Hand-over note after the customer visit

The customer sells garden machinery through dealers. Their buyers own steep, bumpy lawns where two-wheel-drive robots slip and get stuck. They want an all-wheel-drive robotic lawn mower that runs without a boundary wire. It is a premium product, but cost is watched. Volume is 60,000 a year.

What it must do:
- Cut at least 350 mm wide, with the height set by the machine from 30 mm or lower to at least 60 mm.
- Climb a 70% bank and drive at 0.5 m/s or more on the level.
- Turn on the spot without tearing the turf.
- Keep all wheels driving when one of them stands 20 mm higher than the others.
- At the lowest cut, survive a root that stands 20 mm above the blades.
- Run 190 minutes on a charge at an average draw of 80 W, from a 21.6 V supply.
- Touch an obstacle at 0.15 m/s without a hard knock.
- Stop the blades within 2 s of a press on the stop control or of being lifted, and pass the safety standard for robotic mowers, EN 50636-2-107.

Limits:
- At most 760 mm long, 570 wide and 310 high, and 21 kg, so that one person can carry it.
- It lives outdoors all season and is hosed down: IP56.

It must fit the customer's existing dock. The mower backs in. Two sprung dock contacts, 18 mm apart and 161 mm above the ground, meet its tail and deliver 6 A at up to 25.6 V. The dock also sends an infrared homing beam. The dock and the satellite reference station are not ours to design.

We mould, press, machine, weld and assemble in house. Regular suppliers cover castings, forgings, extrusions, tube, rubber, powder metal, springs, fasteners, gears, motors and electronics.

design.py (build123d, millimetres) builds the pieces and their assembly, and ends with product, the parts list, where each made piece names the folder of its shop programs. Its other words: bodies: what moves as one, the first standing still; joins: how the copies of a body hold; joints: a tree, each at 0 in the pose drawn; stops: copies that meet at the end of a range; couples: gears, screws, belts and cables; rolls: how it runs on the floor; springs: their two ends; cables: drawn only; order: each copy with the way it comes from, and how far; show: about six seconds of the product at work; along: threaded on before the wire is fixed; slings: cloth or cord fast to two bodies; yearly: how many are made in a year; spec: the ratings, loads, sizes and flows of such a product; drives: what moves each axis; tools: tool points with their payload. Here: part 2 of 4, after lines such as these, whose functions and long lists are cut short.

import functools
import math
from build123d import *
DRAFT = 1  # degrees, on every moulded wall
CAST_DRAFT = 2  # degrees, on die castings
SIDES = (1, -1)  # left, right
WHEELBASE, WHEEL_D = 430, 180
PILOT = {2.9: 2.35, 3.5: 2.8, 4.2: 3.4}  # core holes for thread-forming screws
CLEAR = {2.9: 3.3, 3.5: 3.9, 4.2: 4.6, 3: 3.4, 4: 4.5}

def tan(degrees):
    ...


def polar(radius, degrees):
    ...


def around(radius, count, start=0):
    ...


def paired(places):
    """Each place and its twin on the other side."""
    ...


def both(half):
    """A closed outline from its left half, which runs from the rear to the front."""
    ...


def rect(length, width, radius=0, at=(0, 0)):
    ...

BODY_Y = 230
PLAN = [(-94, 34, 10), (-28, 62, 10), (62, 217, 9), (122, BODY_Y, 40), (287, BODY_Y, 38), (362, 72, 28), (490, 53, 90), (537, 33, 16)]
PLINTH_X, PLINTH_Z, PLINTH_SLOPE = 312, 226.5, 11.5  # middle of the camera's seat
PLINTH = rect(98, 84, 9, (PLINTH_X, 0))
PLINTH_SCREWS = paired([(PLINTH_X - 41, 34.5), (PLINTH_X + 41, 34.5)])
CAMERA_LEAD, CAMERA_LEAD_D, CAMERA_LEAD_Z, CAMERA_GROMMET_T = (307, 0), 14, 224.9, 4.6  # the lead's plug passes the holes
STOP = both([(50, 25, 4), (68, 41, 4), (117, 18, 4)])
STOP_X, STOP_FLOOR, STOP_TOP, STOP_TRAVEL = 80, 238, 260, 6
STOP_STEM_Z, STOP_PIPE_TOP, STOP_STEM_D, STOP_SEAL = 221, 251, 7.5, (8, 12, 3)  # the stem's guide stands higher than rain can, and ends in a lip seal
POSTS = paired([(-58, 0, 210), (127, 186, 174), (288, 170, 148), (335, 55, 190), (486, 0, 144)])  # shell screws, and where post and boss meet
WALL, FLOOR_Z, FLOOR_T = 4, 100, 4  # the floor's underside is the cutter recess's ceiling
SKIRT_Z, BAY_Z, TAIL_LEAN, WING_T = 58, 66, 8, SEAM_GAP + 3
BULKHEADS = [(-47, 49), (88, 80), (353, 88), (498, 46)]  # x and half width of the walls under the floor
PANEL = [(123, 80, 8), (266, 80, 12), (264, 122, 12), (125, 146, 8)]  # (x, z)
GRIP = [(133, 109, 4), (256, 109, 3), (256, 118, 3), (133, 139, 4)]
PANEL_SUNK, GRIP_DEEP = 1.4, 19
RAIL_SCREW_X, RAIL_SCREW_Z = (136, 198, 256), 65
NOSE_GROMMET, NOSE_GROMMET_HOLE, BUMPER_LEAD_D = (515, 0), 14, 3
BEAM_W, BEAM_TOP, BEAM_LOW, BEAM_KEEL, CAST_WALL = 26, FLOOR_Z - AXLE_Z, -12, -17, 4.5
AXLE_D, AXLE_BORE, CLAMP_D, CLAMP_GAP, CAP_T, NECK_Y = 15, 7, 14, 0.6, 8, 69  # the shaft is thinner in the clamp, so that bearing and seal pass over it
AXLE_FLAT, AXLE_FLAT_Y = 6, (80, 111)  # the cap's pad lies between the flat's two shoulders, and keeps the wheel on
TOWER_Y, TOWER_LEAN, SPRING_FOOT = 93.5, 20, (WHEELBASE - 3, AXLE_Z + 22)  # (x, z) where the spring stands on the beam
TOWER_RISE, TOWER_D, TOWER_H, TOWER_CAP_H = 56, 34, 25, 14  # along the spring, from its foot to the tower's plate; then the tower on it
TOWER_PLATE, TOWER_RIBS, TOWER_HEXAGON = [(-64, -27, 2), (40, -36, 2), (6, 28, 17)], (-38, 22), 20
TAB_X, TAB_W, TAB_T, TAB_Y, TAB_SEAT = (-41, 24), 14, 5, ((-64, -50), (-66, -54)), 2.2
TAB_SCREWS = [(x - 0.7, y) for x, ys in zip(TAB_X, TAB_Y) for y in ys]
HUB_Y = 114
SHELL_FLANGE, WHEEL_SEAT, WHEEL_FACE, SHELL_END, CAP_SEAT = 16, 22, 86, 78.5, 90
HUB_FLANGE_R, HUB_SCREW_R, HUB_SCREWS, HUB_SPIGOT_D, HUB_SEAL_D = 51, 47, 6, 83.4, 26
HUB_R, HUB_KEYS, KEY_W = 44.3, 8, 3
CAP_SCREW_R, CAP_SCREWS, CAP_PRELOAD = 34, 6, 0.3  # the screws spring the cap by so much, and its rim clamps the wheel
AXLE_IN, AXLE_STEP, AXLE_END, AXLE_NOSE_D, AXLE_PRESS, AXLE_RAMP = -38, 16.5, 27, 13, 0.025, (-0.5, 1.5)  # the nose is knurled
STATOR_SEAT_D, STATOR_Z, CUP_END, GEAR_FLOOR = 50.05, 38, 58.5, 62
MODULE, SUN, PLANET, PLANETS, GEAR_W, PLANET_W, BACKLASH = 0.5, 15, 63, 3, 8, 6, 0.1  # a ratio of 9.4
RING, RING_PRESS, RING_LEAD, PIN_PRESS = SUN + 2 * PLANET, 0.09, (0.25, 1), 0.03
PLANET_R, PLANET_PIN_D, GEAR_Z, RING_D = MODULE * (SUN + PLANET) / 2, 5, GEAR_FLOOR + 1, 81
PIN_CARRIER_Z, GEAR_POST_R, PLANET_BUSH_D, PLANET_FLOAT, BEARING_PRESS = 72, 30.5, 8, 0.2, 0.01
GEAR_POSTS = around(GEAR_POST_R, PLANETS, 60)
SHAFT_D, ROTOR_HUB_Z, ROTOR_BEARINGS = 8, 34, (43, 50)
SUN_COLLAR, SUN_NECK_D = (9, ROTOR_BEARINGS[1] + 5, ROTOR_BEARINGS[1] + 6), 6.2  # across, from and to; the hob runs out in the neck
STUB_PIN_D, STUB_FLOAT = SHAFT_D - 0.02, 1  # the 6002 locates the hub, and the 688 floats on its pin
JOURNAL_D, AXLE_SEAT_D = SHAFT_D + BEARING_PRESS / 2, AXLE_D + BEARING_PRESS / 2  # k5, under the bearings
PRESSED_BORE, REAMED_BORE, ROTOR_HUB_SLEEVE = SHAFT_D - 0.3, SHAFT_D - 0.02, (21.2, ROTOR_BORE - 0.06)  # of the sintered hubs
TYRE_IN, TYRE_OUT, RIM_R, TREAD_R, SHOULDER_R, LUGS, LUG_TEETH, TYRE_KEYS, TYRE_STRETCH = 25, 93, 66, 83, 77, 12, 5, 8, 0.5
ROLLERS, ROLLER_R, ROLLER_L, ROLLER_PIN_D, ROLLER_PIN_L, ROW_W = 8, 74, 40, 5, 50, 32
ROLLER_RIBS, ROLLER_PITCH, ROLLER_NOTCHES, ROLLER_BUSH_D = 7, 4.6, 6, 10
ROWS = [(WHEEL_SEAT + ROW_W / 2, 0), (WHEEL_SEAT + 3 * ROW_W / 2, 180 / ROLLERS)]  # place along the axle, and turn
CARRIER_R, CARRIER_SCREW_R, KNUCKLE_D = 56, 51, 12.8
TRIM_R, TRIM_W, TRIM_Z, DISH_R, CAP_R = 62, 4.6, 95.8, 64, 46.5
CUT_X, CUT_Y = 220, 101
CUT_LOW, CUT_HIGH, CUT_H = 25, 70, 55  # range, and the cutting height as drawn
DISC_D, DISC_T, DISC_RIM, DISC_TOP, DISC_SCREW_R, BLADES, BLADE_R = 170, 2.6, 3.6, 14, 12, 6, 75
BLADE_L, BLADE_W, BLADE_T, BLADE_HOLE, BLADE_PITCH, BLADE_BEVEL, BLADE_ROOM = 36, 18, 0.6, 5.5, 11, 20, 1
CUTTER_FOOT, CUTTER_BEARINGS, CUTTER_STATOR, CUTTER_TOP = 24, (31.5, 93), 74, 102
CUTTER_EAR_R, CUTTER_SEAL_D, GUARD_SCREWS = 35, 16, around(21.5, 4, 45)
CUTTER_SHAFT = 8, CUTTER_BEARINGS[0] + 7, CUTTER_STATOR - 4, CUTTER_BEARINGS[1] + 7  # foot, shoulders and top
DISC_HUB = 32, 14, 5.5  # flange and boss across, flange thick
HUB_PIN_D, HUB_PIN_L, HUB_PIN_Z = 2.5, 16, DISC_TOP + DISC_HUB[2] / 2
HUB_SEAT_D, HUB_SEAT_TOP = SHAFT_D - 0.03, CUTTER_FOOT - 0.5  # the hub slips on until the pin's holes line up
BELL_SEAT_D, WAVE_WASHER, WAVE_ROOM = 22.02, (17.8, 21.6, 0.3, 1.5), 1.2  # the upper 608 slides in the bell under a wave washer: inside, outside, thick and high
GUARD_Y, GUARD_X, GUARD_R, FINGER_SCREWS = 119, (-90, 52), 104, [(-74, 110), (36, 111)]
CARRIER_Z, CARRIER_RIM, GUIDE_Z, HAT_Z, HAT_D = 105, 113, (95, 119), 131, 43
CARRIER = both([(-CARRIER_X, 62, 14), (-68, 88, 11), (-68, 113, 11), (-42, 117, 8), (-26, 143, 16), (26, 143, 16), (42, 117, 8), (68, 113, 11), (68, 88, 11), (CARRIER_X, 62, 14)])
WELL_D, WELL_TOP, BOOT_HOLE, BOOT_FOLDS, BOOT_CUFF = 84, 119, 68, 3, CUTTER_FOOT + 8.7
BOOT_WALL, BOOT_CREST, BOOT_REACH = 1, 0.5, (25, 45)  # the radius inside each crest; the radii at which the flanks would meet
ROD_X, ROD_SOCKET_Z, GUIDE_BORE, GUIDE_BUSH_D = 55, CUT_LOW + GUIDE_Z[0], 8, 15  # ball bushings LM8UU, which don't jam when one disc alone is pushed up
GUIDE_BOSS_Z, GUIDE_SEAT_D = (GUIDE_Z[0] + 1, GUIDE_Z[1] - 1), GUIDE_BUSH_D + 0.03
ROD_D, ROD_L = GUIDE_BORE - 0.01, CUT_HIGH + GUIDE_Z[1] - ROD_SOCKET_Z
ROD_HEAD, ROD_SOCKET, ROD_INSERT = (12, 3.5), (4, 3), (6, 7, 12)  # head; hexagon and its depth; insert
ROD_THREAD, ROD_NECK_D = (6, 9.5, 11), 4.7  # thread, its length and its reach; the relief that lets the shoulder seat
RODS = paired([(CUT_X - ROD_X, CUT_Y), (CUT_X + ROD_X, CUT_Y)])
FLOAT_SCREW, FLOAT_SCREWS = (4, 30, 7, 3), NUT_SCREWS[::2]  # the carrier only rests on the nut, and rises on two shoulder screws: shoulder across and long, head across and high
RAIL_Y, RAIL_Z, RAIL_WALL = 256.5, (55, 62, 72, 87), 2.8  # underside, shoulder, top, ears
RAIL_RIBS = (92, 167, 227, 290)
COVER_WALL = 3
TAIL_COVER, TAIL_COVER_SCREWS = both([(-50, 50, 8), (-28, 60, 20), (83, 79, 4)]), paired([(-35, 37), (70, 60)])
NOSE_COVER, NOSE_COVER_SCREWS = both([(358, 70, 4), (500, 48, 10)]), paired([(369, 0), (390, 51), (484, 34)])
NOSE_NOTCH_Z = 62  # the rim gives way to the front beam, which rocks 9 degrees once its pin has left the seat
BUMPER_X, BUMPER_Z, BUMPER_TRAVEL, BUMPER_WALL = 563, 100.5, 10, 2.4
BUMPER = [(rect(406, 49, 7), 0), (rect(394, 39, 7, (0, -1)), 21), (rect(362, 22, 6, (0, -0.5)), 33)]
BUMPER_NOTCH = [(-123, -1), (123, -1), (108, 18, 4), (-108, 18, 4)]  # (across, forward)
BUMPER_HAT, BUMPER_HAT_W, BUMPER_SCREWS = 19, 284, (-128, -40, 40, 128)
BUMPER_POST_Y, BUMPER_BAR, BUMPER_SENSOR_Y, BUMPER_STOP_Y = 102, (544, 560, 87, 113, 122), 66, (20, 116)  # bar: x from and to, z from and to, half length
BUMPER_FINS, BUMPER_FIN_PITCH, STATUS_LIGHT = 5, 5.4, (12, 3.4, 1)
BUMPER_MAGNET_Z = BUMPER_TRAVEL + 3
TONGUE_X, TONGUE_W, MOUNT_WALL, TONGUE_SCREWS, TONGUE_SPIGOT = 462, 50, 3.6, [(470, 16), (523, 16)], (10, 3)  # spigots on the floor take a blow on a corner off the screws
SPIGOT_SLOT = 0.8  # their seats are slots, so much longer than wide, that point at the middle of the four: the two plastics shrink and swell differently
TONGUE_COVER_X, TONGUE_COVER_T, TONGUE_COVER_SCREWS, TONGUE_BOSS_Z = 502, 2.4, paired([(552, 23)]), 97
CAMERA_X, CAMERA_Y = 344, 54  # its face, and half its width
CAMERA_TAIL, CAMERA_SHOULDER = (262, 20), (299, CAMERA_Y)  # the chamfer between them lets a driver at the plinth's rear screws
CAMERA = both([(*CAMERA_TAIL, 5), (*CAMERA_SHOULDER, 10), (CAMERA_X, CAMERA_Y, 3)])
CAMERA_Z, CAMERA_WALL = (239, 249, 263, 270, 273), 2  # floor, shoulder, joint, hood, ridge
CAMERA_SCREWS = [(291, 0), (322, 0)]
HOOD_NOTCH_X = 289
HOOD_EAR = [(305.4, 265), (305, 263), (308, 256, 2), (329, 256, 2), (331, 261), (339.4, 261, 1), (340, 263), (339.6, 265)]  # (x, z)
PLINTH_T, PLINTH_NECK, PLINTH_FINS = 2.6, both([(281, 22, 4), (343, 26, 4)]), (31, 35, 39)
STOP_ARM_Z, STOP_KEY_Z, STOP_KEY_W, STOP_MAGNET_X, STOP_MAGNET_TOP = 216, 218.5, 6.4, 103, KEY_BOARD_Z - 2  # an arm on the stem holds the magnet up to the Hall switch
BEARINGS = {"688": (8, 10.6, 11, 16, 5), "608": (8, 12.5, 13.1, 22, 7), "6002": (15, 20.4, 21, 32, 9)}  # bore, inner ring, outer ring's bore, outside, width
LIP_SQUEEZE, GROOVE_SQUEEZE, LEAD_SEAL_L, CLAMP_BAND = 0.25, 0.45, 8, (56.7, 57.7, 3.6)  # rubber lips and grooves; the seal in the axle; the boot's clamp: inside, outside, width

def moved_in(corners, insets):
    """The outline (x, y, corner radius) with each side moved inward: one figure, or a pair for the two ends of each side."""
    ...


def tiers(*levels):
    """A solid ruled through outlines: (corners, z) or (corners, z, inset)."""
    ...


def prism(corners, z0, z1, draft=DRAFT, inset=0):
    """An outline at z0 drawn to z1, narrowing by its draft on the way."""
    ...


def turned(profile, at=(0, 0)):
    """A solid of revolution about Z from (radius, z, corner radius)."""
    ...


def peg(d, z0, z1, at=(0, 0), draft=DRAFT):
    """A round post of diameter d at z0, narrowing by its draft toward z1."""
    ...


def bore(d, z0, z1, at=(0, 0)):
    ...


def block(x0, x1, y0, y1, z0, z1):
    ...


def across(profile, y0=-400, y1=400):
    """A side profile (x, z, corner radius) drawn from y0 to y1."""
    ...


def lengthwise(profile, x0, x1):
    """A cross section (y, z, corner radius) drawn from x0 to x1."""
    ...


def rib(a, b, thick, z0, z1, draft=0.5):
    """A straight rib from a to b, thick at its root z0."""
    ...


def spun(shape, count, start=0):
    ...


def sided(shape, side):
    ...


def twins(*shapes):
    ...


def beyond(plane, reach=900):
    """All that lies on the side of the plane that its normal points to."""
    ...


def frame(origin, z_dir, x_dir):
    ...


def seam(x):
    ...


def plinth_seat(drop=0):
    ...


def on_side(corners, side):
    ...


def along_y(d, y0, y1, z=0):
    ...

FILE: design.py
def make_tower(side, cored=False):
    radius, ribs = TOWER_D / 2, [rib((x, -36), (x * 0.1, 0), 3.6, -1, 9, 4) for x in TOWER_RIBS]
    window = [(TOWER_RIBS[0], -36), (TOWER_RIBS[1], -36), (TOWER_RIBS[1] * 0.1, 0), (TOWER_RIBS[0] * 0.1, 0)]
    with BuildPart() as tower:
        add(prism(TOWER_PLATE, 0, TAB_T + 1, 3))
        add(prism(TOWER_PLATE, 2.5, TAB_T + 2, -5, 4).cut(*ribs), mode=Mode.SUBTRACT)
        add(prism(TOWER_PLATE, -0.5, TAB_T + 2, -5, 4 + 3 * tan(5)) & prism(window, -0.5, 9, -4, 1.9), mode=Mode.SUBTRACT)
        add([prism([(x - TAB_W / 2, y - 7, 3), (x + TAB_W / 2, y - 7, 3), (x + TAB_W / 2, edge, 0), (x - TAB_W / 2, edge, 0)], 0, TAB_T, 3) for x, (y, _), edge in zip(TAB_X, TAB_Y, (-26.5, -32))])
        add(turned([(0, 0), (radius, 0), (radius - 0.8, TOWER_H, 2), (0, TOWER_H)]))
        hexagon = [(*at, 1.5) for at in around(TOWER_HEXAGON / 2 / math.cos(math.radians(30)), 6)]
        add(tiers((hexagon, TOWER_H), (hexagon, TOWER_H + TOWER_CAP_H - 2, 0.7), (hexagon, TOWER_H + TOWER_CAP_H, 2.4)))
        add(turned([(0, -1), (radius - 1.6, -1), (radius - 2.7, 1), (radius - 3.6, TOWER_H - 3, 1), (7.4, TOWER_H - 3, 0.8), (6.2, TOWER_H + TOWER_CAP_H - 2.6, 1.5), (0, TOWER_H + TOWER_CAP_H - 2.6)]), mode=Mode.SUBTRACT)
        for x, y in TAB_SCREWS:
            upright = frame((x, y, TAB_SEAT), (-tan(TOWER_LEAN), 0, 1), (0, 1, 0))
            add(peg(8.2, -1, 5, (x + 0.5, y), 3) - upright * block(-9, 9, -9, 9, 0, 9), mode=Mode.SUBTRACT)  # square seat for the screw's head
            if not cored:
                add(upright * bore(CLEAR[3.5], -1, 8), mode=Mode.SUBTRACT)
        if side < 0:
            mirror(about=Plane.XZ, mode=Mode.REPLACE)
    return tower.part


def teeth(count, tip, root, thin):
    """An involute outline with a tooth on +X: tip and root in modules from the pitch circle, each tooth thinned by so much."""
    pitch = MODULE * count / 2
    base = pitch * math.cos(math.radians(20))
    involute = lambda r: math.sqrt(max(r * r / base ** 2 - 1, 0)) - math.acos(min(base / r, 1))
    half = lambda r: math.degrees((math.pi * MODULE / 2 - thin) / (2 * pitch) + involute(pitch) - involute(r))
    low, high = pitch - root * MODULE, pitch + tip * MODULE
    start, edges = max(low, base), []
    for k in range(count):
        at = lambda r, s, turn=k * 360 / count: polar(r, turn + s * half(r))
        for s in (-1, 1):
            edges.append(Edge.make_three_point_arc(at(start, s), at((start + high) / 2, s), at(high, s)))
            edges += [Edge.make_line(at(low, s), at(start, s))] if low < start else []
        edges += [Edge.make_line(at(high, -1), at(high, 1)), Edge.make_line(at(low, 1), at(low, -1, (k + 1) * 360 / count))]
    return Face(Wire.combine(edges)[0])


def seat(d, mouth, floor, cast, at=(0, 0), lead=0.6):
    """A bored seat with a lead-in; as cast it tapers, with stock on its wall."""
    down, (top, low) = math.copysign(1, floor - mouth), (0.15, 0.48) if cast else (0, 0)
    chamfer = [(d / 2 + lead, mouth), (d / 2 - top, mouth + down * (lead + top))] if lead else [(d / 2 - top, mouth)]
    return turned([(0, mouth), *chamfer, (d / 2 - low, floor), (0, floor)], at)


def spigot(d, root, tip, cast):
    """A centring ring's outside; as cast it carries stock."""
    return peg(d + 0.7, root, tip, draft=3) if cast else bore(d - 0.06, root, tip)


def make_hub_shell(cast=False):
    top = SHELL_END + 2.6
    with BuildPart() as shell:
        add(turned([(0, SHELL_FLANGE), (HUB_FLANGE_R, SHELL_FLANGE), (HUB_FLANGE_R - 0.3, WHEEL_SEAT), (HUB_R, WHEEL_SEAT), (HUB_R - 1, top, 2), (11.4, top, 1), (11, top + 6, 1.5), (0, top + 6)]))
        add(spun(rib((HUB_R - 2, 0), (HUB_R + 1.9, 0), KEY_W + 0.6, WHEEL_SEAT - 1, top - 3, 0.8), HUB_KEYS))
        add([peg(8.6, top - 1, CAP_SEAT, at, CAST_DRAFT) for at in around(CAP_SCREW_R, CAP_SCREWS)])
        add(turned([(0, 0), (41.2, 0), (41.15, SHELL_FLANGE + 3), (RING_D / 2 + 0.1, GEAR_FLOOR - 0.1), (39.4, GEAR_FLOOR - 0.1), (39.1, SHELL_END, 1.2), (6.2, SHELL_END), (6, SHELL_END + 6), (0, SHELL_END + 6)]), mode=Mode.SUBTRACT)
        add([seat(HUB_SPIGOT_D, SHELL_FLANGE - 0.1, SHELL_FLANGE + 3, cast, lead=0.5), seat(RING_D, GEAR_FLOOR - 0.1, GEAR_Z + GEAR_W, cast, lead=0), seat(BEARINGS["688"][3] - BEARING_PRESS, SHELL_END - 0.1, SHELL_END + 5, cast)], mode=Mode.SUBTRACT)
        if not cast:
            add([bore(3, SHELL_FLANGE, WHEEL_SEAT, at) for at in around(HUB_SCREW_R, HUB_SCREWS, 15)] + [bore(4, CAP_SEAT, CAP_SEAT - 8.6, at) for at in around(CAP_SCREW_R, CAP_SCREWS)], mode=Mode.SUBTRACT)
    return shell.part


def make_hub_cover(cast=False):
    z, ring = SHELL_FLANGE, HUB_SPIGOT_D / 2
    with BuildPart() as cover:
        add(turned([(0, 0), (18.6, 0, 1), (19, 6, 2), (40, z - 3.4, 2), (HUB_FLANGE_R - 0.2, z - 3.4), (HUB_FLANGE_R, z), (ring + 2.75, z), (ring + 2.65, z - 1.15), (ring + 0.7, z - 1.15), (ring + 0.6, z), (0, z)]))
        add([spigot(HUB_SPIGOT_D, z, z + 2.6, cast), peg(38.4, z - 1, AXLE_STEP, draft=3)])
        add(spun(rib((17, 0), (42, 0), 2.4, z - 2, 1, 2) & across([(17.5, 1), (41.5, z - 3), (17.5, z - 3)]), 12, 15))
        add(turned([(19.4, 9.2, 1), (38.6, z - 0.6, 1), (38.9, z + 3), (19, z + 3)]), mode=Mode.SUBTRACT)
        add([seat(BEARINGS["6002"][3] - BEARING_PRESS, AXLE_STEP + 2.2, AXLE_STEP - 9, cast), seat(HUB_SEAL_D, -0.1, AXLE_STEP - 9, cast)], mode=Mode.SUBTRACT)
        add([peg(CLEAR[3], z - 3.5, z + 0.1, at, -3) for at in around(HUB_SCREW_R, HUB_SCREWS, 15)], mode=Mode.SUBTRACT)
    return cover.part


def make_axle_shaft():
    r, end, nose = AXLE_SEAT_D / 2, CLAMP_D / 2, (AXLE_NOSE_D + AXLE_PRESS) / 2
    with BuildPart() as shaft:
        add(turned([(AXLE_BORE / 2, AXLE_IN), (end - 0.5, AXLE_IN), (end, AXLE_IN + 0.5), (end, AXLE_RAMP[0]), (r, AXLE_RAMP[1]), (r, AXLE_STEP), (nose, AXLE_STEP), (nose, AXLE_END - 0.5), (nose - 0.5, AXLE_END), (AXLE_BORE / 2, AXLE_END)]))
        add(block(AXLE_FLAT, 10, -10, 10, *(y - HUB_Y for y in AXLE_FLAT_Y)), mode=Mode.SUBTRACT)
    return shaft.part


def make_stator_cup(cast=False):
    with BuildPart() as cup:
        add(turned([(0, AXLE_STEP), (9.6, AXLE_STEP), (9.7, AXLE_STEP + 0.8), (11.8, AXLE_STEP + 1.6), (12, AXLE_END - 3, 1.5), (27.2, AXLE_END - 3, 2), (28, CUP_END), (0, CUP_END)]))
        add([peg(7.6, CUP_END, CUP_END - 12, at, CAST_DRAFT) for at in GEAR_POSTS])
        add(turned([(0, AXLE_END), (23.9, AXLE_END, 1), (24.2, STATOR_Z), (24.2, CUP_END), (0, CUP_END)]), mode=Mode.SUBTRACT)
        add([seat(STATOR_SEAT_D, CUP_END + 0.1, STATOR_Z, cast), seat(AXLE_NOSE_D, AXLE_STEP - 0.1, AXLE_END, cast)], mode=Mode.SUBTRACT)
        if not cast:
            add([bore(2.5, CUP_END, CUP_END - 12, at) for at in GEAR_POSTS], mode=Mode.SUBTRACT)
    return cup.part


def trefoil(radius, z0, z1, ear_r, start, ear_d=9):
    return [peg(2 * radius, z0, z1, draft=3), *spun(prism([(radius - 8, -ear_d), (ear_r + ear_d / 2, -ear_d / 2, 2), (ear_r + ear_d / 2, ear_d / 2, 2), (radius - 8, ear_d)], z0, z1, 3), 3, start)]


def thrust_pads(root, face):
    """The planets' oiled bushes run against them."""
    return [peg(9.4, root, face, at, 10) for at in around(PLANET_R, PLANETS)]


def make_gear_plate(cast=False):
    low = ROTOR_BEARINGS[0]
    with BuildPart() as plate:
        add(trefoil(28, CUP_END, GEAR_FLOOR, GEAR_POST_R, 60))
        add([spigot(STATOR_SEAT_D, CUP_END, CUP_END - 1.8, cast) - peg(44, CUP_END, CUP_END - 2, draft=-5), peg(20.8, CUP_END, low - 1.2), *thrust_pads(GEAR_FLOOR, GEAR_Z - PLANET_FLOAT)])
        add([seat(BEARINGS["688"][3] - BEARING_PRESS, GEAR_FLOOR + 0.1, low, cast), peg(14, low + 0.1, low - 2, draft=3), *[peg(CLEAR[2.9], CUP_END - 0.1, GEAR_FLOOR + 0.1, at, -3) for at in GEAR_POSTS]], mode=Mode.SUBTRACT)
        if not cast:
            add([bore(PLANET_PIN_D - PIN_PRESS, CUP_END - 2, GEAR_Z, at) for at in around(PLANET_R, PLANETS)], mode=Mode.SUBTRACT)
    return plate.part


def make_pin_carrier(cast=False):
    z, top = PIN_CARRIER_Z, SHELL_END - STUB_FLOAT
    with BuildPart() as carrier:
        add(trefoil(26.5, z, z + 3, GEAR_POST_R, 60, 8.6))
        add([peg(8, z, GEAR_FLOOR, at, CAST_DRAFT) for at in GEAR_POSTS] + [peg(14.4, z + 2, top, draft=3), *thrust_pads(z, GEAR_Z + GEAR_W + PLANET_FLOAT)])
        add([peg(CLEAR[2.9] + 0.7, GEAR_FLOOR - 0.1, z + 3.1, at, 1.5) for at in GEAR_POSTS], mode=Mode.SUBTRACT)
        add(peg(SHAFT_D - 0.6, z - 0.1, SHELL_END + 0.1, draft=3) if cast else bore(STUB_PIN_D - PIN_PRESS, z, top), mode=Mode.SUBTRACT)
        if not cast:
            add([bore(PLANET_PIN_D, z - 1, z + 3, at) for at in around(PLANET_R, PLANETS)], mode=Mode.SUBTRACT)
    return carrier.part


def make_sun_shaft():
    r, (collar, low, high) = JOURNAL_D / 2, SUN_COLLAR
    with BuildPart() as shaft:
        add(turned([(0, ROTOR_HUB_Z), (r - 0.4, ROTOR_HUB_Z), (r, ROTOR_HUB_Z + 0.4), (r, low), (collar / 2, low), (collar / 2, high), (SUN_NECK_D / 2, high), (SUN_NECK_D / 2, GEAR_Z), (0, GEAR_Z)]))
        extrude(Pos(0, 0, GEAR_Z) * teeth(SUN, 1, 1.25, BACKLASH / 2), GEAR_W, dir=(0, 0, 1))
    return shaft.part


def make_planet(stock=0):
    with BuildPart() as planet:
        extrude(teeth(PLANET, 1, 1.25, BACKLASH / 2), PLANET_W, dir=(0, 0, 1))
        add(bore(PLANET_BUSH_D - 2 * stock, 0, PLANET_W), mode=Mode.SUBTRACT)
    return planet.part


def ring_gear_rim():
    r, (lead, run) = (RING_D + RING_PRESS) / 2, RING_LEAD
    return [(r - lead, 0), (r, run), (r, GEAR_W - run), (r - lead, GEAR_W)]


def make_ring_gear(stock=0):
    with BuildPart() as ring:
        add(bore(RING_D + RING_PRESS + 2 * stock, 0, GEAR_W) if stock else turned([(0, 0), *ring_gear_rim(), (0, GEAR_W)]))
        extrude(teeth(RING, 1.25, 0.9, -BACKLASH / 2), GEAR_W, dir=(0, 0, 1), mode=Mode.SUBTRACT)
    return ring.part


def make_rotor_hub(pressed=False):
    inner, r, bore_r = ROTOR_HUB_SLEEVE[0] / 2, ROTOR_HUB_SLEEVE[1] / 2, (PRESSED_BORE if pressed else REAMED_BORE) / 2
    with BuildPart() as hub:
        add(turned([(bore_r, 0), (r + 1.6, 0), (r + 1.6, 2), (r, 2), (r, 20), (inner, 20), (inner, 6.5), (5.9, 6.5), (5.6, 9), (bore_r, 9)]))
    return hub.part


def hub_bore(z0, z1, keys):
    """The wheel's bore with its keyways, widest at z0."""
    return [peg(2 * HUB_R + 0.2, z0, z1, draft=0.85), *spun(rib((HUB_R - 3, 0), (HUB_R + 2.1, 0), KEY_W + 0.8, z0, z1, 0.75), keys)]


def make_rear_rim():
    with BuildPart() as rim:
        add(turned([(0, WHEEL_SEAT), (RIM_R + 4, WHEEL_SEAT), (RIM_R + 3.9, TYRE_IN), (RIM_R, TYRE_IN), (RIM_R - 0.6, WHEEL_FACE), (RIM_R - 2.6, WHEEL_FACE), (RIM_R - 3.3, TYRE_IN, 1), (48.2, TYRE_IN, 1), (47.2, WHEEL_FACE), (0, WHEEL_FACE)]))
        add(spun(rib((46.5, 0), (RIM_R + 2.5, 0), 2.8, TYRE_IN - 1, WHEEL_FACE), TYRE_KEYS) + spun(rib((45.5, 0), (49.4, 0), 7.4, TYRE_IN - 1, WHEEL_FACE), HUB_KEYS))
        add(hub_bore(WHEEL_SEAT - 0.1, WHEEL_FACE + 0.1, HUB_KEYS), mode=Mode.SUBTRACT)
    return rim.part


def make_rear_tyre():
    middle, r = (TYRE_IN + TYRE_OUT) / 2, WHEEL_D / 2
    half = TYRE_OUT - middle
    lug = [(SHOULDER_R - 4, 0), (r, 0), (r - 1, half * 0.35), (SHOULDER_R + 6, half - 4.5, 1.5), (SHOULDER_R - 4, half - 1)]
    tooth = [(SHOULDER_R - 4, 1), (TREAD_R + 1.3, 1), (TREAD_R + 1, half - 19), (SHOULDER_R + 2.6, half - 4, 2), (SHOULDER_R - 4, half - 1.2)]  # runs up to the middle ridge
    with BuildPart() as tyre:
        add(turned([(RIM_R - TYRE_STRETCH, TYRE_IN), (SHOULDER_R, TYRE_IN + 0.4, 5), (TREAD_R + 1, middle - 3), (r - 2, middle - 2.2), (r - 2, middle + 2.2), (TREAD_R + 1, middle + 3), (SHOULDER_R, TYRE_OUT - 0.4, 5),
                    (DISH_R + 1, TYRE_OUT), (DISH_R + 0.4, TYRE_OUT - 0.8), (DISH_R - 4, TYRE_OUT - 0.8), (DISH_R - 4, WHEEL_FACE), (RIM_R - 0.6 - TYRE_STRETCH, WHEEL_FACE)]))
        tread = []
        for s in SIDES:
            shape = lambda profile, thick: across([(x, middle + s * z, *rest) for x, z, *rest in profile], -thick / 2, thick / 2)
            turn = 90 / LUGS * (1 - s)
            tread += spun(shape(lug, 5), LUGS, turn) + [t for k in range(LUG_TEETH) for t in spun(shape(tooth, 3.6), LUGS, turn + (k + 1) * 360 / LUGS / (LUG_TEETH + 1))]
        add(tread)
        add(spun(rib((RIM_R - 2, 0), (RIM_R + 2.6, 0), 2.9, TYRE_IN - 0.5, WHEEL_FACE), TYRE_KEYS), mode=Mode.SUBTRACT)
    return tyre.part


def roller_place(k):
    """In a row's frame; z is the roller's axis."""
    return Rot(0, 0, k * 360 / ROLLERS) * frame((ROLLER_R, 0, 0), (0, 1, 0), (1, 0, 0))


def make_carrier_half(row):
    """Its bore and keyways follow the hub's taper at its row."""
    top, step, end = ROW_W / 2, 180 / ROLLERS, ROLLER_L / 2 + 0.9
    corner = ROLLER_R / math.cos(math.radians(step))
    flank = lambda x: (Rot(0, 0, -step) * Pos(x, end)).position
    a, b, c = flank(57), flank(ROLLER_R), flank(95)
    arm = [(CARRIER_R - 2, a.Y), (a.X, a.Y), (b.X, b.Y), (corner, 0), (b.X, -b.Y), (a.X, -a.Y), (CARRIER_R - 2, -a.Y)]
    knuckle = Rot(0, 0, -step) * roller_place(0) * bore(KNUCKLE_D, end - 2, 40) & block(0, 99, -50, 0, 0, 12)
    slot = prism([(a.X, a.Y), (c.X, c.Y), (c.X, -c.Y), (a.X, -a.Y)], 0, 7, 3)
    with BuildPart() as spoke:
        add([prism(arm, 0, 4.2, 3), knuckle & slot, sided(knuckle, -1) & slot])
        add(rib((CARRIER_R - 2, 0), (corner, 0), 2.6, 2, top, 1) & across([(50, 0), (corner - 1, 0), (corner - 3, 6), (CARRIER_R - 1, top - 2), (50, top - 2)]))
        add(peg(7, -0.1, 3.8, (corner - 0.6, 0), 22), mode=Mode.SUBTRACT)  # cored out between the pins' ends
    with BuildPart() as half:
        add(turned([(0, 0), (CARRIER_R, 0), (CARRIER_R - 0.4, top, 1.5), (0, top)]))
        add(turned([(48.2, -1), (CARRIER_R - 2.4, -1), (CARRIER_R - 2.8, top - 2.6), (48.6, top - 2.6)]), mode=Mode.SUBTRACT)
        add(spun(spoke.part, ROLLERS, step))
        add([peg(6.6 + 2.6 * (k % 2 == 0), top - 1, 0, at, 0.5) & bore(2 * CARRIER_R - 1.4, -1, top) for k, at in enumerate(around(CARRIER_SCREW_R, 4, step))])
        add(hub_bore(ROWS[row][0] - WHEEL_SEAT + 0.1, -0.1, 2 * HUB_KEYS), mode=Mode.SUBTRACT)
        add([roller_place(k) * bore(ROLLER_PIN_D + 0.04, -ROLLER_PIN_L / 2 - 0.1, ROLLER_PIN_L / 2 + 0.1) for k in range(ROLLERS)], mode=Mode.SUBTRACT)
        for k, at in enumerate(around(CARRIER_SCREW_R, 4, step)):
            add([bore(PILOT[2.9], -1, 12, at)] if k % 2 else [bore(CLEAR[2.9], -1, 4, at), peg(6, 3, top + 1, at, -DRAFT)], mode=Mode.SUBTRACT)
    return half.part


def roller_bush_body():
    end = ROLLER_L / 2 + 0.5
    return turned([(0, -end), (ROLLER_BUSH_D / 2 - 0.3, -end), (ROLLER_BUSH_D / 2, 0), (ROLLER_BUSH_D / 2 - 0.3, end), (0, end)])


def make_roller_bush():
    with BuildPart() as bush:
        add(roller_bush_body())
        add([peg(ROLLER_PIN_D + 0.25, 0, end, draft=-0.55) for end in (-ROLLER_L, ROLLER_L)], mode=Mode.SUBTRACT)
    return bush.part


def make_roller():
    r, end = WHEEL_D / 2, ROLLER_L / 2
    radius = lambda z: math.sqrt(r * r - z * z) - ROLLER_R  # the barrel follows the wheel's circle
    with BuildPart() as roller:
        with BuildSketch(Plane.XZ):
            with BuildLine():
                ThreePointArc((radius(end - 2), 2 - end), (radius(0), 0), (radius(end - 2), end - 2))
                Polyline((radius(end - 2), end - 2), (radius(end) - 2.5, end), (0, end), (0, -end), (radius(end) - 2.5, -end), (radius(end - 2), 2 - end))
            make_face()
            grooves = [(k - (ROLLER_RIBS - 1) / 2) * ROLLER_PITCH for k in range(ROLLER_RIBS)]
            with Locations(*[(radius(z), z) for z in grooves]):
                Rectangle(2.6, 1.4, mode=Mode.SUBTRACT)
        revolve(axis=Axis.Z)
        notch = Solid.extrude(Plane.XZ.offset(-0.5) * Face(Wire([Edge.make_three_point_arc((radius(16) - 0.7, -16), (radius(0) - 0.7, 0), (radius(16) - 0.7, 16)), *Wire.make_polygon([(radius(16) - 0.7, 16), (18, 16), (18, -16), (radius(16) - 0.7, -16)], close=False).edges()])), (0, -1, 0))
        add([*spun(notch, ROLLER_NOTCHES, 30), roller_bush_body()], mode=Mode.SUBTRACT)
    return roller.part


def make_wheel_dish():
    z, back = WHEEL_FACE, TYRE_OUT - 1
    with BuildPart() as dish:
        add(turned([(39.5, z), (51, z, 1), (58.6, back + 1), (DISH_R - 2.6, back + 1), (DISH_R - 2.4, back), (DISH_R, back), (DISH_R - 0.15, TRIM_Z + 0.8), (TRIM_R + 0.2, TRIM_Z + 0.8), (TRIM_R + 0.1, TRIM_Z),
                    (TRIM_R - TRIM_W - 0.4, TRIM_Z), (50, z + 2.2, 3), (39.5, z + 2.2)]))
    return dish.part

def make_trim_ring():
    with BuildPart() as ring:
        add(turned([(TRIM_R - TRIM_W, TRIM_Z), (TRIM_R, TRIM_Z), (TRIM_R - 0.1, TRIM_Z + 1.6, 0.6), (TRIM_R - TRIM_W + 0.1, TRIM_Z + 1.6, 0.6)]))
    return ring.part


def make_hub_cap():
    z = WHEEL_FACE + 2.2
    face = [(CAP_R, z), (CAP_R - 0.2, z + 3.4, 1.5), (42, z + 5, 3), (29, z + 8.6, 3), (26, z + 8.6), (25.4, z + 8), (0, z + 8)]
    with BuildPart() as cap:
        add(turned([(CAP_R - 2.2, z), *face, (0, z + 5.8), (25.6, z + 5.8), (26.4, z + 6.4), (28.6, z + 6.4, 2), (41.4, z + 2.9, 1), (CAP_R - 2.3, z + 1.9)]))
        add([peg(12.6, CAP_SEAT + CAP_PRELOAD, z + 9, at, -DRAFT) & turned([(0, z), *[(r, h - 1) for r, h, *_ in face[1:]]]) for at in around(CAP_SCREW_R, CAP_SCREWS)])
        add([s for at in around(CAP_SCREW_R, CAP_SCREWS) for s in (peg(8.6, CAP_SEAT + CAP_PRELOAD + 2, z + 10, at, -3), bore(CLEAR[4], z, z + 9, at))], mode=Mode.SUBTRACT)
    return cap.part


def make_disc():
    r, t, land = DISC_D / 2, DISC_T, DISC_RIM
    pad = [(BLADE_R - 14, -12, 5), (r + 6, -25), (r + 6, 25), (BLADE_R - 14, 12, 5)]
    with BuildPart() as disc:
        add(turned([(0, 4), (7.4, 4, 1.5), (7.7, DISC_TOP - t), (40, DISC_TOP - t, 9), (54, land, 9), (r - 0.1, land), (r, land + t), (54.7, land + t, 7), (40.7, DISC_TOP, 11), (SHAFT_D / 2 + 0.2, DISC_TOP), (SHAFT_D / 2 + 0.1, 6.6), (0, 6.6)]))
        add([p & peg(2 * r - 0.3, land + 1, 0, draft=3) for p in spun(prism(pad, land + 0.1, BLADE_ROOM, 40), BLADES)])  # lands for the blades
        add([p & bore(2 * r - 5, 0, 9) for p in spun(prism(pad, land + t + 0.1, BLADE_ROOM + t, 40, 1), BLADES)], mode=Mode.SUBTRACT)
        add([peg(10.4, 2, 9, at) for at in around(BLADE_R, BLADES)])
        add([bore(5, 0, 10, at) for at in around(BLADE_R, BLADES)] + [bore(CLEAR[4], 8, 15, at) for at in around(DISC_SCREW_R, 3, 30)], mode=Mode.SUBTRACT)
    return disc.part


def make_blade():
    """Its origin is the hole that it swings on."""
    run = BLADE_T / tan(BLADE_BEVEL)
    with BuildPart() as blade:
        with BuildSketch(Plane.YZ.offset((BLADE_PITCH - BLADE_L) / 2)):
            Polygon((-BLADE_W / 2, 0), (BLADE_W / 2, 0), (BLADE_W / 2 - run, BLADE_T), (run - BLADE_W / 2, BLADE_T), align=None)
        extrude(amount=BLADE_L)
        with Locations((0, 0, BLADE_T), (BLADE_PITCH, 0, BLADE_T)):
            Hole(BLADE_HOLE / 2)
    return blade.part


def cross_hole():
    return Pos(0, 0, HUB_PIN_Z) * Rot(0, 90, 0) * bore(HUB_PIN_D, -20, 20)


def make_disc_hub(pressed=False):
    with BuildPart() as hub:
        add([bore(DISC_HUB[0], DISC_TOP, DISC_TOP + DISC_HUB[2]), bore(DISC_HUB[1], DISC_TOP, CUTTER_FOOT - 0.8)])
        add(bore(PRESSED_BORE if pressed else SHAFT_D, 0, 30), mode=Mode.SUBTRACT)
        if not pressed:
            add([cross_hole(), *[bore(4, 0, 30, at) for at in around(DISC_SCREW_R, 3, 30)]], mode=Mode.SUBTRACT)
    return hub.part


def make_cutter_shaft():
    r, end, (foot, low, high, top) = JOURNAL_D / 2, HUB_SEAT_D / 2, CUTTER_SHAFT
    with BuildPart() as shaft:
        add(turned([(0, foot), (r - 0.4, foot), (end, foot + 0.4), (end, HUB_SEAT_TOP), (r, CUTTER_FOOT), (r, low), (r + 1, low), (r + 1, high), (r, high), (r, top - 0.4), (r - 0.4, top), (0, top)]))
        add(cross_hole(), mode=Mode.SUBTRACT)
    return shaft.part


def make_cutter_housing(cast=False):
    foot, bearing = CUTTER_FOOT, CUTTER_BEARINGS[0]
    with BuildPart() as housing:
        add(turned([(0, foot), (26.8, foot, 1.5), (28.2, CUTTER_TOP), (0, CUTTER_TOP)]))
        add(trefoil(30, CUTTER_TOP, CUTTER_TOP - 3, CUTTER_EAR_R, 30, 10))
        add(turned([(14.2, foot + 3, 1), (23.4, foot + 3, 1), (24.2, CUTTER_STATOR), (24.2, CUTTER_TOP + 1), (0, CUTTER_TOP + 1), (0, bearing + 7), (13.8, bearing + 7, 0.8)]).cut(*[peg(7.6, foot, foot + 13, at, 3) for at in GUARD_SCREWS]), mode=Mode.SUBTRACT)
        add([seat(STATOR_SEAT_D, CUTTER_TOP + 0.1, CUTTER_STATOR, cast), seat(BEARINGS["608"][3] - BEARING_PRESS, bearing + 7.1, bearing, cast), seat(CUTTER_SEAL_D, foot - 0.1, bearing, cast)], mode=Mode.SUBTRACT)
        add([peg(CLEAR[3.5], CUTTER_TOP - 3.1, CUTTER_TOP + 0.1, at, -3) for at in around(CUTTER_EAR_R, 3, 30)] + [peg(3.2, foot - 0.1, foot + 10, at, 1.5) for at in GUARD_SCREWS], mode=Mode.SUBTRACT)
    return housing.part


def make_cutter_bell(cast=False):
    z, bearing = CUTTER_TOP, CUTTER_BEARINGS[1]
    with BuildPart() as bell:
        add(trefoil(30, z, CARRIER_Z, CUTTER_EAR_R, 30, 10))
        add([spigot(STATOR_SEAT_D, z, z - 2, cast) - peg(44.6, z, z - 2.2, draft=-5), peg(28, z, bearing, draft=CAST_DRAFT)])
        add([seat(BELL_SEAT_D, bearing - 0.1, bearing + 7 + WAVE_ROOM, cast), peg(17, bearing + 6, z, draft=4), peg(6.4, z - 0.1, CARRIER_Z + 0.1, (0, 18.3), -3)], mode=Mode.SUBTRACT)
        add([peg(CLEAR[3.5], z - 0.1, CARRIER_Z + 0.1, at, -3) for at in around(CUTTER_EAR_R, 3, 30)], mode=Mode.SUBTRACT)
    return bell.part


def cutter_ears():
    return [(s * x, s * (CUT_Y + y)) for s in SIDES for x, y in around(CUTTER_EAR_R, 3, 30)]


def make_lift_carrier(cast=False):
    z, guides = CARRIER_Z, [(x - CUT_X, y) for x, y in RODS]
    with BuildPart() as carrier:
        add(prism(CARRIER, z, CARRIER_RIM, CAST_DRAFT))
        add(prism(CARRIER, z + 4, CARRIER_RIM + 1, -4, 3.5), mode=Mode.SUBTRACT)
        add([peg(HAT_D + 6.6, z, HAT_Z + 3, draft=CAST_DRAFT)] + [rib((0, s * 23), (0, s * 63.4), 2.8, z + 1, z + 10, 2) for s in SIDES])
        add([p for at in guides for p in (peg(GUIDE_BUSH_D + 6.6, z, end, at, CAST_DRAFT) for end in GUIDE_BOSS_Z)] + [peg(8.4, z, z + 11, at, CAST_DRAFT) for at in cutter_ears()])
        add([peg(HAT_D + 1, z - 1, HAT_Z, draft=CAST_DRAFT), peg(11.2, HAT_Z - 1, HAT_Z + 4, draft=3), *[peg(FLOAT_SCREW[0] + 1.1, HAT_Z - 0.1, HAT_Z + 3.1, at, 3) for at in FLOAT_SCREWS]], mode=Mode.SUBTRACT)
        add([peg(47, z - 0.1, z + 5, (0, s * CUT_Y), -4) for s in SIDES] + [peg(3.25, z - 0.1, z + 11.1, at, 1.5) for at in cutter_ears()], mode=Mode.SUBTRACT)
        add([seat(GUIDE_SEAT_D, mouth, z, cast, at) for at in guides for mouth in GUIDE_BOSS_Z], mode=Mode.SUBTRACT)
    return carrier.part


def make_guide_rod():
    """Its shoulder lies on z = 0."""
    (d, thread, reach), top = ROD_THREAD, ROD_L + ROD_HEAD[1]
    with BuildPart() as rod:
        add([Pos(0, 0, ROD_L) * stud(ROD_D, ROD_L, *ROD_HEAD), bore(ROD_NECK_D, 0, -reach), bore(d, thread - reach, -reach)])
        with BuildSketch(Plane.XY.offset(top)):
            RegularPolygon(ROD_SOCKET[0] / 2, 6, major_radius=False)
        extrude(amount=-ROD_SOCKET[1], mode=Mode.SUBTRACT)
    return rod.part


def make_boot():
    """Drawn about its well, from the ground: the cuff is clamped on the motor and the bead is buttoned into the well's roof.
    Its flat, round-crested folds of 45 Shore A are so soft that the deck's weight draws them out to the lowest cut."""
    cuff, neck = CUT_H + BOOT_CUFF, BOOT_HOLE / 2 + LIP_SQUEEZE
    low, high, under, over = cuff + 2.3, WELL_TOP - 5.8, WELL_TOP - 3 + LIP_SQUEEZE, WELL_TOP - LIP_SQUEEZE
    rise = (high - low) / (2 * BOOT_FOLDS)
    slope = rise / (BOOT_REACH[1] - BOOT_REACH[0])
    shift = BOOT_WALL / 2 / math.sin(math.atan(slope))  # of each face from the wall's middle, along the radius

    def folds(face):
        """The crests of the outer (1) or the inner (-1) face."""
        return [(BOOT_REACH[k % 2] + face * shift, low + k * rise, BOOT_CREST + BOOT_WALL * (k % 2 == (face > 0))) for k in range(1, 2 * BOOT_FOLDS + 1)]

    def flank(face, r, z):
        return r, z + (r - BOOT_REACH[0] - face * shift) * slope, BOOT_CREST

    with BuildPart() as boot:
        add(turned([(26.8, cuff - 3.1), (29.2, cuff - 3.1), (29.2, cuff - 1.9), (28.6, cuff - 1.9), flank(1, 28.6, low), *folds(1), flank(1, neck + 3, high), (neck + 3, under), (neck, under), (neck, over), (neck + 2.4, over), (neck + 1, WELL_TOP + 1.5),
                    (neck - 2, WELL_TOP + 1.5), flank(-1, neck - 2, high), *folds(-1)[::-1], flank(-1, 26.9, low)]))
    return boot.part


def make_guard_arm(side):
    top, (rear, front) = CUTTER_FOOT, GUARD_X
    plan = [(-38, -38, 36), (38, -38, 36), (38, 80, 20), (front, 100, 5), (front, GUARD_Y, 4), (rear, GUARD_Y, 4), (rear, 100, 5), (-38, 76, 20)]
    with BuildPart() as arm:
        add(prism(plan, top, top - 8.5))
        add(prism(plan, top - 3, top - 9, -DRAFT, 2.6), mode=Mode.SUBTRACT)
        add([rib((s * 35.6, 0), (s * 35.6, 68), 3, top - 1, top + 4.5) for s in SIDES])
        add([rib((rear + 5, GUARD_Y - 1.7), (front - 5, GUARD_Y - 1.7), 3, top - 1, 2), *[rib((x, 21), (x, GUARD_Y - 2), 2, top - 1, top - 8.4) for x in (-14, 14)]])
        add([s for x, y in FINGER_SCREWS for s in (peg(7.8, top - 1, 2, (x, y), 0.5), rib((x, y + 2), (x, GUARD_Y - 2), 2.2, top - 1, 2))])
        add([bore(CLEAR[3.5], 0, 30, at) for at in GUARD_SCREWS] + [bore(PILOT[3.5], 1, top - 3, at) for at in FINGER_SCREWS] + [peg(DISC_HUB[0] + 1.5, top - 3.1, top + 0.1), prism(rect(18, 50, 6, (0, 80)), 0, 30, 0)], mode=Mode.SUBTRACT)
        if side < 0:
            mirror(about=Plane.XZ, mode=Mode.REPLACE)
    return arm.part


def make_finger_guard(side):
    rear, front = GUARD_X
    with BuildPart() as guard:
        add(prism([(rear - 4, 94, 2), (front + 16, 84, 2), (front + 14, 104, 8), (front, GUARD_Y, 4), (rear - 4, GUARD_Y, 6)], 2, -0.8, 3))
        add([peg(2 * GUARD_R, 2.1, -1, draft=-3), *[bore(CLEAR[3.5], -1, 3, at) for at in FINGER_SCREWS], *[bore(3.4, -1, 3, (x, 112)) for x in (-54, 20)]], mode=Mode.SUBTRACT)
        if side < 0:
            mirror(about=Plane.XZ, mode=Mode.REPLACE)
    return guard.part


def wall_y(x, z):
    """The chassis's side wall."""
    (x0, _, _), (x1, _, _) = PLAN[3:5]
    return BODY_Y - (seam(x0) + (seam(x1) - seam(x0)) * (x - x0) / (x1 - x0) - z) * tan(DRAFT)


def rail_body(inset):
    low, shoulder, top, ear = RAIL_Z
    plan = lambda z, out: [(77 + out * 0.3, wall_y(77, z), 1), (300, wall_y(300, z), 40), (349 - out * 0.5, 211 + out * 0.25, 1), (357 - out * 0.75, 221 - out * 0.12, 3), (310 - out * 0.2, RAIL_Y - out, 55), (77 + out * 0.3, RAIL_Y - 2 - out, 3)]
    rear = lambda out: [(80 + out * 0.25, 230.5 + out * 0.05, 1), (121 - out * 0.5, 230.5 + out * 0.05, 1), (121 - out * 0.5, 252 - out, 2), (80 + out * 0.25, 252 - out, 2)]
    front = lambda out: [(300 + out * 0.6, 230.4 - out * 0.1, 1), (348 - out * 0.6, 213.6 + out * 0.27, 1), (352 - out * 0.75, 222.5 + out * 0.08, 2), (303 + out * 0.5, 252 - out * 1.12, 2)]
    below = low - 1 * bool(inset)
    body = tiers((plan(below, 0), below, inset), (plan(shoulder, 0.3), shoulder - inset * 0.4, inset), (plan(top, 13), top - inset, inset * 1.1))
    return body.fuse(*[tiers((shape(0), shoulder - 2, inset), (shape(14), ear - inset, inset)) for shape in (rear, front)])


def make_side_rail(side):
    low, _, top, _ = RAIL_Z
    with BuildPart() as rail:
        add(rail_body(0))
        webs = [rib((x, 220), (x, 260), 1.9, top + 20, low + 1) for x in RAIL_RIBS] + [prism(rect(7, 24, at=(x, 231)), top, RAIL_SCREW_Z - 4) for x in RAIL_SCREW_X]
        add(rail_body(RAIL_WALL).cut(*webs), mode=Mode.SUBTRACT)
        add(rail_pilots(), mode=Mode.SUBTRACT)
        if side < 0:
            mirror(about=Plane.XZ, mode=Mode.REPLACE)
    return rail.part


def rail_pilots():
    return [Pos(x, 0, 0) * along_y(PILOT[3.5], BODY_Y - 5, BODY_Y + 10, RAIL_SCREW_Z) for x in RAIL_SCREW_X]


def make_side_panel(side):
    panel, grip = on_side(PANEL, side), on_side(GRIP, side)
    with BuildPart() as plate:
        add([prism(panel, -PANEL_SUNK, 0.9, 10), prism(grip, -PANEL_SUNK, -GRIP_DEEP - 2, 3, -1.9)])
        add([prism(panel, 1, 0.1, 45, 2.4), prism(grip, 1, -GRIP_DEEP, 3)], mode=Mode.SUBTRACT)
        add(prism(on_side([(129, 101.5, 1), (261, 101.5, 1), (261, 105.5, 1), (129, 105.5, 1)], side), 0, 0.9, 30))  # ledge under the grip
    return plate.part


def belly_cover(plan, screws):
    with BuildPart() as cover:
        add(prism(plan, BAY_Z, SKIRT_Z, 20))
        add(prism(plan, BAY_Z + 0.1, SKIRT_Z + COVER_WALL, 20, COVER_WALL), mode=Mode.SUBTRACT)
        add([peg(11.6, FLOOR_Z, SKIRT_Z + 1, at, -DRAFT) for at in screws])
        add([s for at in screws for s in (peg(7.6, FLOOR_Z - COVER_WALL, SKIRT_Z - 2, at, -DRAFT), bore(CLEAR[3.5], FLOOR_Z - 3, FLOOR_Z + 1, at))], mode=Mode.SUBTRACT)
    return cover.part


def nose_notch(grow=0):
    return prism(rect(BEAM_W + 5, 200, at=(WHEELBASE, 0)), NOSE_NOTCH_Z - grow, BAY_Z + 1, -5, -grow)


def make_nose_cover():
    x = BULKHEADS[-1][0]
    with BuildPart() as cover:
        add(belly_cover(NOSE_COVER, NOSE_COVER_SCREWS))
        add(rib((x + 0.3, -TONGUE_W / 2), (x + 0.3, TONGUE_W / 2), 2.6, BAY_Z - 0.5, BUMPER_BAR[2] - 0.5))  # shuts the bulkhead under the bumper's tongue
        add(nose_notch(), mode=Mode.SUBTRACT)
    return cover.part


def make_tail_cover():
    with BuildPart() as cover:
        add(belly_cover(TAIL_COVER, TAIL_COVER_SCREWS))
        add([rib((-22, y), (74, y * 1.7), 7, SKIRT_Z + 0.1, SKIRT_Z - 1, 45) for y in (-24, -8, 8, 24)])  # skids
        add([bore(2.6, SKIRT_Z - 1, SKIRT_Z + 3, (x - 34, y)) for x, y in [(0, 0), *around(5, 6)]], mode=Mode.SUBTRACT)  # drain
    return cover.part


def bumper_place():
    return frame((BUMPER_X, 0, BUMPER_Z), (1, 0, 0), (0, 1, 0))


def bumper_body(inset):
    return tiers(*[(corners, z - inset * share, inset) for (corners, z), share in zip(BUMPER, (0, 0.3, 1))])


def bumper_notch(grow=0):
    return across(moved_in(BUMPER_NOTCH, -grow), 12, 28)


def make_bumper_face():
    with BuildPart() as face:
        add(bumper_body(0))
        add([bumper_body(BUMPER_WALL), bumper_notch()], mode=Mode.SUBTRACT)
        add([peg(7.2, BUMPER_HAT, BUMPER[-1][1] - 1, (x, 0), -DRAFT) for x in BUMPER_SCREWS])
        add([bore(PILOT[3.5], BUMPER_HAT - 1, BUMPER[-1][1] - 2.4, (x, 0)) for x in BUMPER_SCREWS], mode=Mode.SUBTRACT)
    return face.part


def status_place():
    """On the slope of the bumper's back, in the notch of its face: z points out."""
    inset, (low, z0), (high, z1) = BUMPER_WALL + 0.3, *BUMPER[:2]
    a, b = Vector(0, low[2][1] - inset, z0), Vector(0, high[2][1] - inset, z1 - inset * 0.3)
    return frame(a + (b - a) * 0.45, Vector(0, b.Z - a.Z, a.Y - b.Y), b - a)


def status_hole(reach=3):
    at = status_place().position
    return along_y(2.4, at.Y - 4, at.Y + reach, at.Z)


def make_bumper_back():
    wall, rear, roof = BUMPER_WALL, BUMPER_BAR[0] - BUMPER_X, BUMPER_HAT - BUMPER_WALL
    fin = [(146, -2), (204, -2), (209, -25, 4), (186, -27, 3), (150, -17, 3)]
    with BuildPart() as back:
        add(prism(BUMPER[0][0], 0, -3.4, 3, -0.6))
        add(bumper_body(wall + 0.3) & prism(rect(BUMPER_HAT_W, 80), 0, BUMPER_HAT, 3))
        add(bumper_body(wall + 0.3) & block(-300, 300, -40, 40, 0, 2.5) - prism(rect(396, 39, 3), -1, 3, -3))
        add(tiers((rect(BUMPER_HAT_W - 2 * wall, 40.4, 2), -4), (rect(BUMPER_HAT_W - 2 * wall - 2, 30.2, 2, (0, -0.8)), roof)), mode=Mode.SUBTRACT)
        for s in SIDES:
            span = across([(s * x, z, *r) for x, z, *r in fin])
            add([rib((s * 140, y), (s * 215, y), 2.3, -3, -28) & span for y in [(k - (BUMPER_FINS - 1) / 2) * BUMPER_FIN_PITCH for k in range(BUMPER_FINS)]])
            add([peg(10.4, roof + 1, rear, (s * BUMPER_POST_Y, 0), 0.5), peg(9.4, roof + 1, BUMPER_MAGNET_Z, (s * BUMPER_SENSOR_Y, 0))])
            add([rib((s * y, -9), (s * y, 9), 2.2, roof + 1, BUMPER_BAR[1] + BUMPER_TRAVEL - BUMPER_X) for y in BUMPER_STOP_Y])  # stops, for a hit in the middle or on a corner
            add([bore(PILOT[3.5], rear - 1, rear + 11, (s * BUMPER_POST_Y, 0)), peg(5.8, BUMPER_HAT + 1, rear + 13, (s * BUMPER_POST_Y, 0), 0.6),
                 bore(6.1, BUMPER_MAGNET_Z - 1, BUMPER_MAGNET_Z + 3, (s * BUMPER_SENSOR_Y, 0))], mode=Mode.SUBTRACT)
        add([bore(CLEAR[3.5], roof - 1, BUMPER_HAT + 1, (x, 0)) for x in BUMPER_SCREWS] + [status_hole()], mode=Mode.SUBTRACT)
    return back.part


def bumper_guides(reach=0):
    return [bumper_place() * bore(10.5, BUMPER_BAR[0] - BUMPER_X - 2, reach, (s * BUMPER_POST_Y, 0)) for s in SIDES]


def make_bumper_mount():
    x0, x1, low, top, half = BUMPER_BAR
    bar, tongue = rect(x1 - x0, 2 * half, 2, ((x0 + x1) / 2, 0)), rect(x0 + 10 - TONGUE_X, TONGUE_W, 2, ((x0 + 10 + TONGUE_X) / 2, 0))
    lean, (spigot_d, spigot_h), screws = (BUMPER_Z - low) * tan(0.6), TONGUE_SPIGOT, paired(TONGUE_SCREWS)
    middle = sum(x for x, _ in screws) / len(screws)
    with BuildPart() as mount:
        add([prism(bar, low, top, 0.6, -lean), prism(tongue, low, FLOOR_Z), prism(rect(13, 32, 2, ((x0 + x1) / 2, 0)), top, top + 1.5, 15)])
        ribs = [rib((x0, y), (x1, y), 2.4, top, low + 6) for y in (-84, -42, 42, 84)] + [peg(11, top, TONGUE_BOSS_Z, at) for at in TONGUE_COVER_SCREWS]
        bosses = [peg(spigot_d + 6, FLOOR_Z, FLOOR_Z - spigot_h - 3, at) for at in screws]
        add([prism(bar, low - 1, top - MOUNT_WALL, 0.6, MOUNT_WALL).cut(*ribs), prism(tongue, low - 1, FLOOR_Z - MOUNT_WALL, DRAFT, MOUNT_WALL).cut(*bosses)], mode=Mode.SUBTRACT)
        add([bore(CLEAR[4.2], low, top, at) for at in screws], mode=Mode.SUBTRACT)
        with BuildSketch(Plane.XY.offset(FLOOR_Z)):
            for x, y in screws:
                with Locations((x, y)):
                    SlotCenterToCenter(SPIGOT_SLOT, spigot_d, rotation=math.degrees(math.atan2(y, x - middle)))
        extrude(amount=-spigot_h, mode=Mode.SUBTRACT)
        add([peg(CLEAR[2.9], top + 0.1, TONGUE_BOSS_Z - 0.1, at, -0.6) for at in TONGUE_COVER_SCREWS], mode=Mode.SUBTRACT)
        add([*bumper_guides(), peg(NOSE_GROMMET_HOLE + 3.5, low, top, NOSE_GROMMET, -DRAFT), peg(12, low, top, POSTS[-1], -DRAFT)], mode=Mode.SUBTRACT)
    return mount.part


def make_tongue_cover():
    """Shields the bumper's lead under the tongue; the lead leaves by the slot."""
    front, low = BUMPER_BAR[1] - 1.5, BUMPER_BAR[2]
    with BuildPart() as cover:
        add(prism(rect(front - TONGUE_COVER_X, TONGUE_W + 6, 3, ((front + TONGUE_COVER_X) / 2, 0)), low, low - TONGUE_COVER_T, 5))
        add([peg(6.6, low, TONGUE_BOSS_Z, at) for at in TONGUE_COVER_SCREWS])
        add([prism(rect(48, 18, 3, (front, 0)), low + 0.1, low - TONGUE_COVER_T - 0.1, -5), *[peg(PILOT[2.9] + 0.15, TONGUE_BOSS_Z, low - TONGUE_COVER_T, at, 0.6) for at in TONGUE_COVER_SCREWS]], mode=Mode.SUBTRACT)
    return cover.part


def plinth_screw_z(x):
    return PLINTH_Z - (x - PLINTH_X) * tan(PLINTH_SLOPE) + PLINTH_T + 1.2


def make_camera_plinth():
    top = CAMERA_Z[0]
    with BuildPart() as plinth:
        add(prism(PLINTH, 205, 245, CAST_DRAFT, -1) - beyond(plinth_seat(-PLINTH_T)))
        add([prism(PLINTH_NECK, top, 205, -8), *[peg(10, plinth_screw_z(x), 205, (x, y), -3) for x, y in PLINTH_SCREWS]])
        add(twins(*[rib((284, y), (341, y), 2.6, 215, top, 1.5) - beyond(plinth_seat(-PLINTH_T - 0.7 * (43 - y))) for y in PLINTH_FINS]))
        room = prism(PLINTH_NECK, top - 2.6, 204, -8, 2.4).cut(*[peg(8.4, top, top - 7, at, 3) for at in CAMERA_SCREWS])
        add([room, block(200, 400, -60, 60, 190, 260) - beyond(plinth_seat())], mode=Mode.SUBTRACT)
        add([peg(CLEAR[3.5], plinth_screw_z(x) + 0.1, 205, (x, y), -3) for x, y in PLINTH_SCREWS] + [peg(CAMERA_LEAD_D, top + 0.1, top - 3, CAMERA_LEAD, -3), *[peg(3.25, top + 0.1, top - 7.1, at, 1.5) for at in CAMERA_SCREWS]], mode=Mode.SUBTRACT)
    return plinth.part


def camera_tub(inset):
    floor, shoulder, joint = CAMERA_Z[:3]
    narrow = both([(272, 15, 5), (300.3, 41, 10), (343.5, 41, 3)])
    return tiers((narrow, floor + inset, inset), (CAMERA, shoulder + inset * 0.4, inset + 0.3), (CAMERA, joint + bool(inset), inset))


def camera_opening(grow=0):
    return prism(rect(12, 84, at=(CAMERA_X, 0)), CAMERA_Z[0] + 8 - grow, CAMERA_Z[2] + 1, -3, -grow)


def make_camera_housing():
    floor, shoulder, joint = CAMERA_Z[:3]
    with BuildPart() as housing:
        add(camera_tub(0))
        start, run = Vector(CAMERA_TAIL), Vector(CAMERA_SHOULDER) - Vector(CAMERA_TAIL)
        add(twins(*[frame(start + run * k, (0, 0, 1), run) * prism(rect(2.4, 2.4), joint, shoulder + 3, 2) for k in (0.6, 0.7, 0.8)]))  # cooling ribs
        add([camera_tub(CAMERA_WALL), camera_opening()], mode=Mode.SUBTRACT)
        add([bore(d, floor - 1, floor + 3, at) for d, at in [(CAMERA_LEAD_D, CAMERA_LEAD), *[(CLEAR[3.5], at) for at in CAMERA_SCREWS]]], mode=Mode.SUBTRACT)
    return housing.part


def hood_body(inset):
    """A wedge-shaped ridge rises from the front edge, and ends at a notch in the tail."""
    _, _, joint, hood, ridge = CAMERA_Z
    flat = both([(272, 18, 5), (302.4, 46, 10), (343.7, 48, 3)])
    foot, rear, front = hood - inset - 0.5, HOOD_NOTCH_X - 1 + inset, CAMERA_X - 1 - 2 * inset
    section = [(-30, foot), (30, foot), (19, ridge - inset), (-19, ridge - inset)]
    wedge = lengthwise(section, rear, front) & across([(rear, foot), (front, foot), (rear + 0.5, ridge - inset)])
    notch = prism(rect(60, 30, 2, (HOOD_NOTCH_X - 30, 0)), joint + 3.4 - inset, ridge + 1, -5, -inset)
    return tiers((CAMERA, joint - bool(inset), inset), (CAMERA, joint + 3 - inset * 0.4, inset + 0.1), (flat, hood - inset, inset)).fuse(wedge) - notch


def make_camera_hood():
    joint, half = CAMERA_Z[2], CAMERA_Y
    cheeks = rect(60, 2 * half + 3.8, at=(322, 0))
    ear = (across(HOOD_EAR) & tiers((cheeks, joint - 8, 0.15), (cheeks, joint), (cheeks, joint + 3, 0.15))) - prism(rect(70, 2 * half + 0.1, at=(322, 0)), joint, joint - 9, -0.6)
    with BuildPart() as hood:
        add([hood_body(0), ear])
        add(hood_body(CAMERA_WALL), mode=Mode.SUBTRACT)
    return hood.part


def window_place():
    return frame((CAMERA_X, 0, CAMERA_Z[2]), (1, 0, -0.3 / 14), (0, 1, 0))


def make_camera_window():
    with BuildPart() as window:
        add(prism([(-41, -22, 5), (41, -22, 5), (51.5, -12, 6), (51.5, 1, 5), (45, 6, 4), (-45, 6, 4), (-51.5, 1, 5), (-51.5, -12, 6)], 0, 2.2, 20))
    return window.part


def stop_key(play=0):
    """The stem's end, with two flats for the arm."""
    half = (STOP_KEY_W + play) / 2
    return bore(STOP_STEM_D + play, STOP_KEY_Z, STOP_STEM_Z, (STOP_X, 0)) & block(0, 2 * STOP_X, -half, half, STOP_KEY_Z, STOP_STEM_Z)


def make_stop_cap():
    low, roof = STOP_FLOOR + STOP_TRAVEL, STOP_TOP - 2.2
    with BuildPart() as cap:
        add(tiers((STOP, low, 0), (STOP, STOP_TOP - 7, 0.3), (STOP, STOP_TOP, 6)))
        add(tiers((STOP, low - 1, 2.2), (STOP, STOP_TOP - 7.8, 2.5), (STOP, roof, 7)), mode=Mode.SUBTRACT)
        add([peg(STOP_STEM_D, STOP_STEM_Z, roof + 1, (STOP_X, 0), -0.5), stop_key()])
        add(peg(PILOT[4.2] + 0.15, STOP_KEY_Z - 1, roof - 1, (STOP_X, 0), 0.5), mode=Mode.SUBTRACT)
    return cap.part
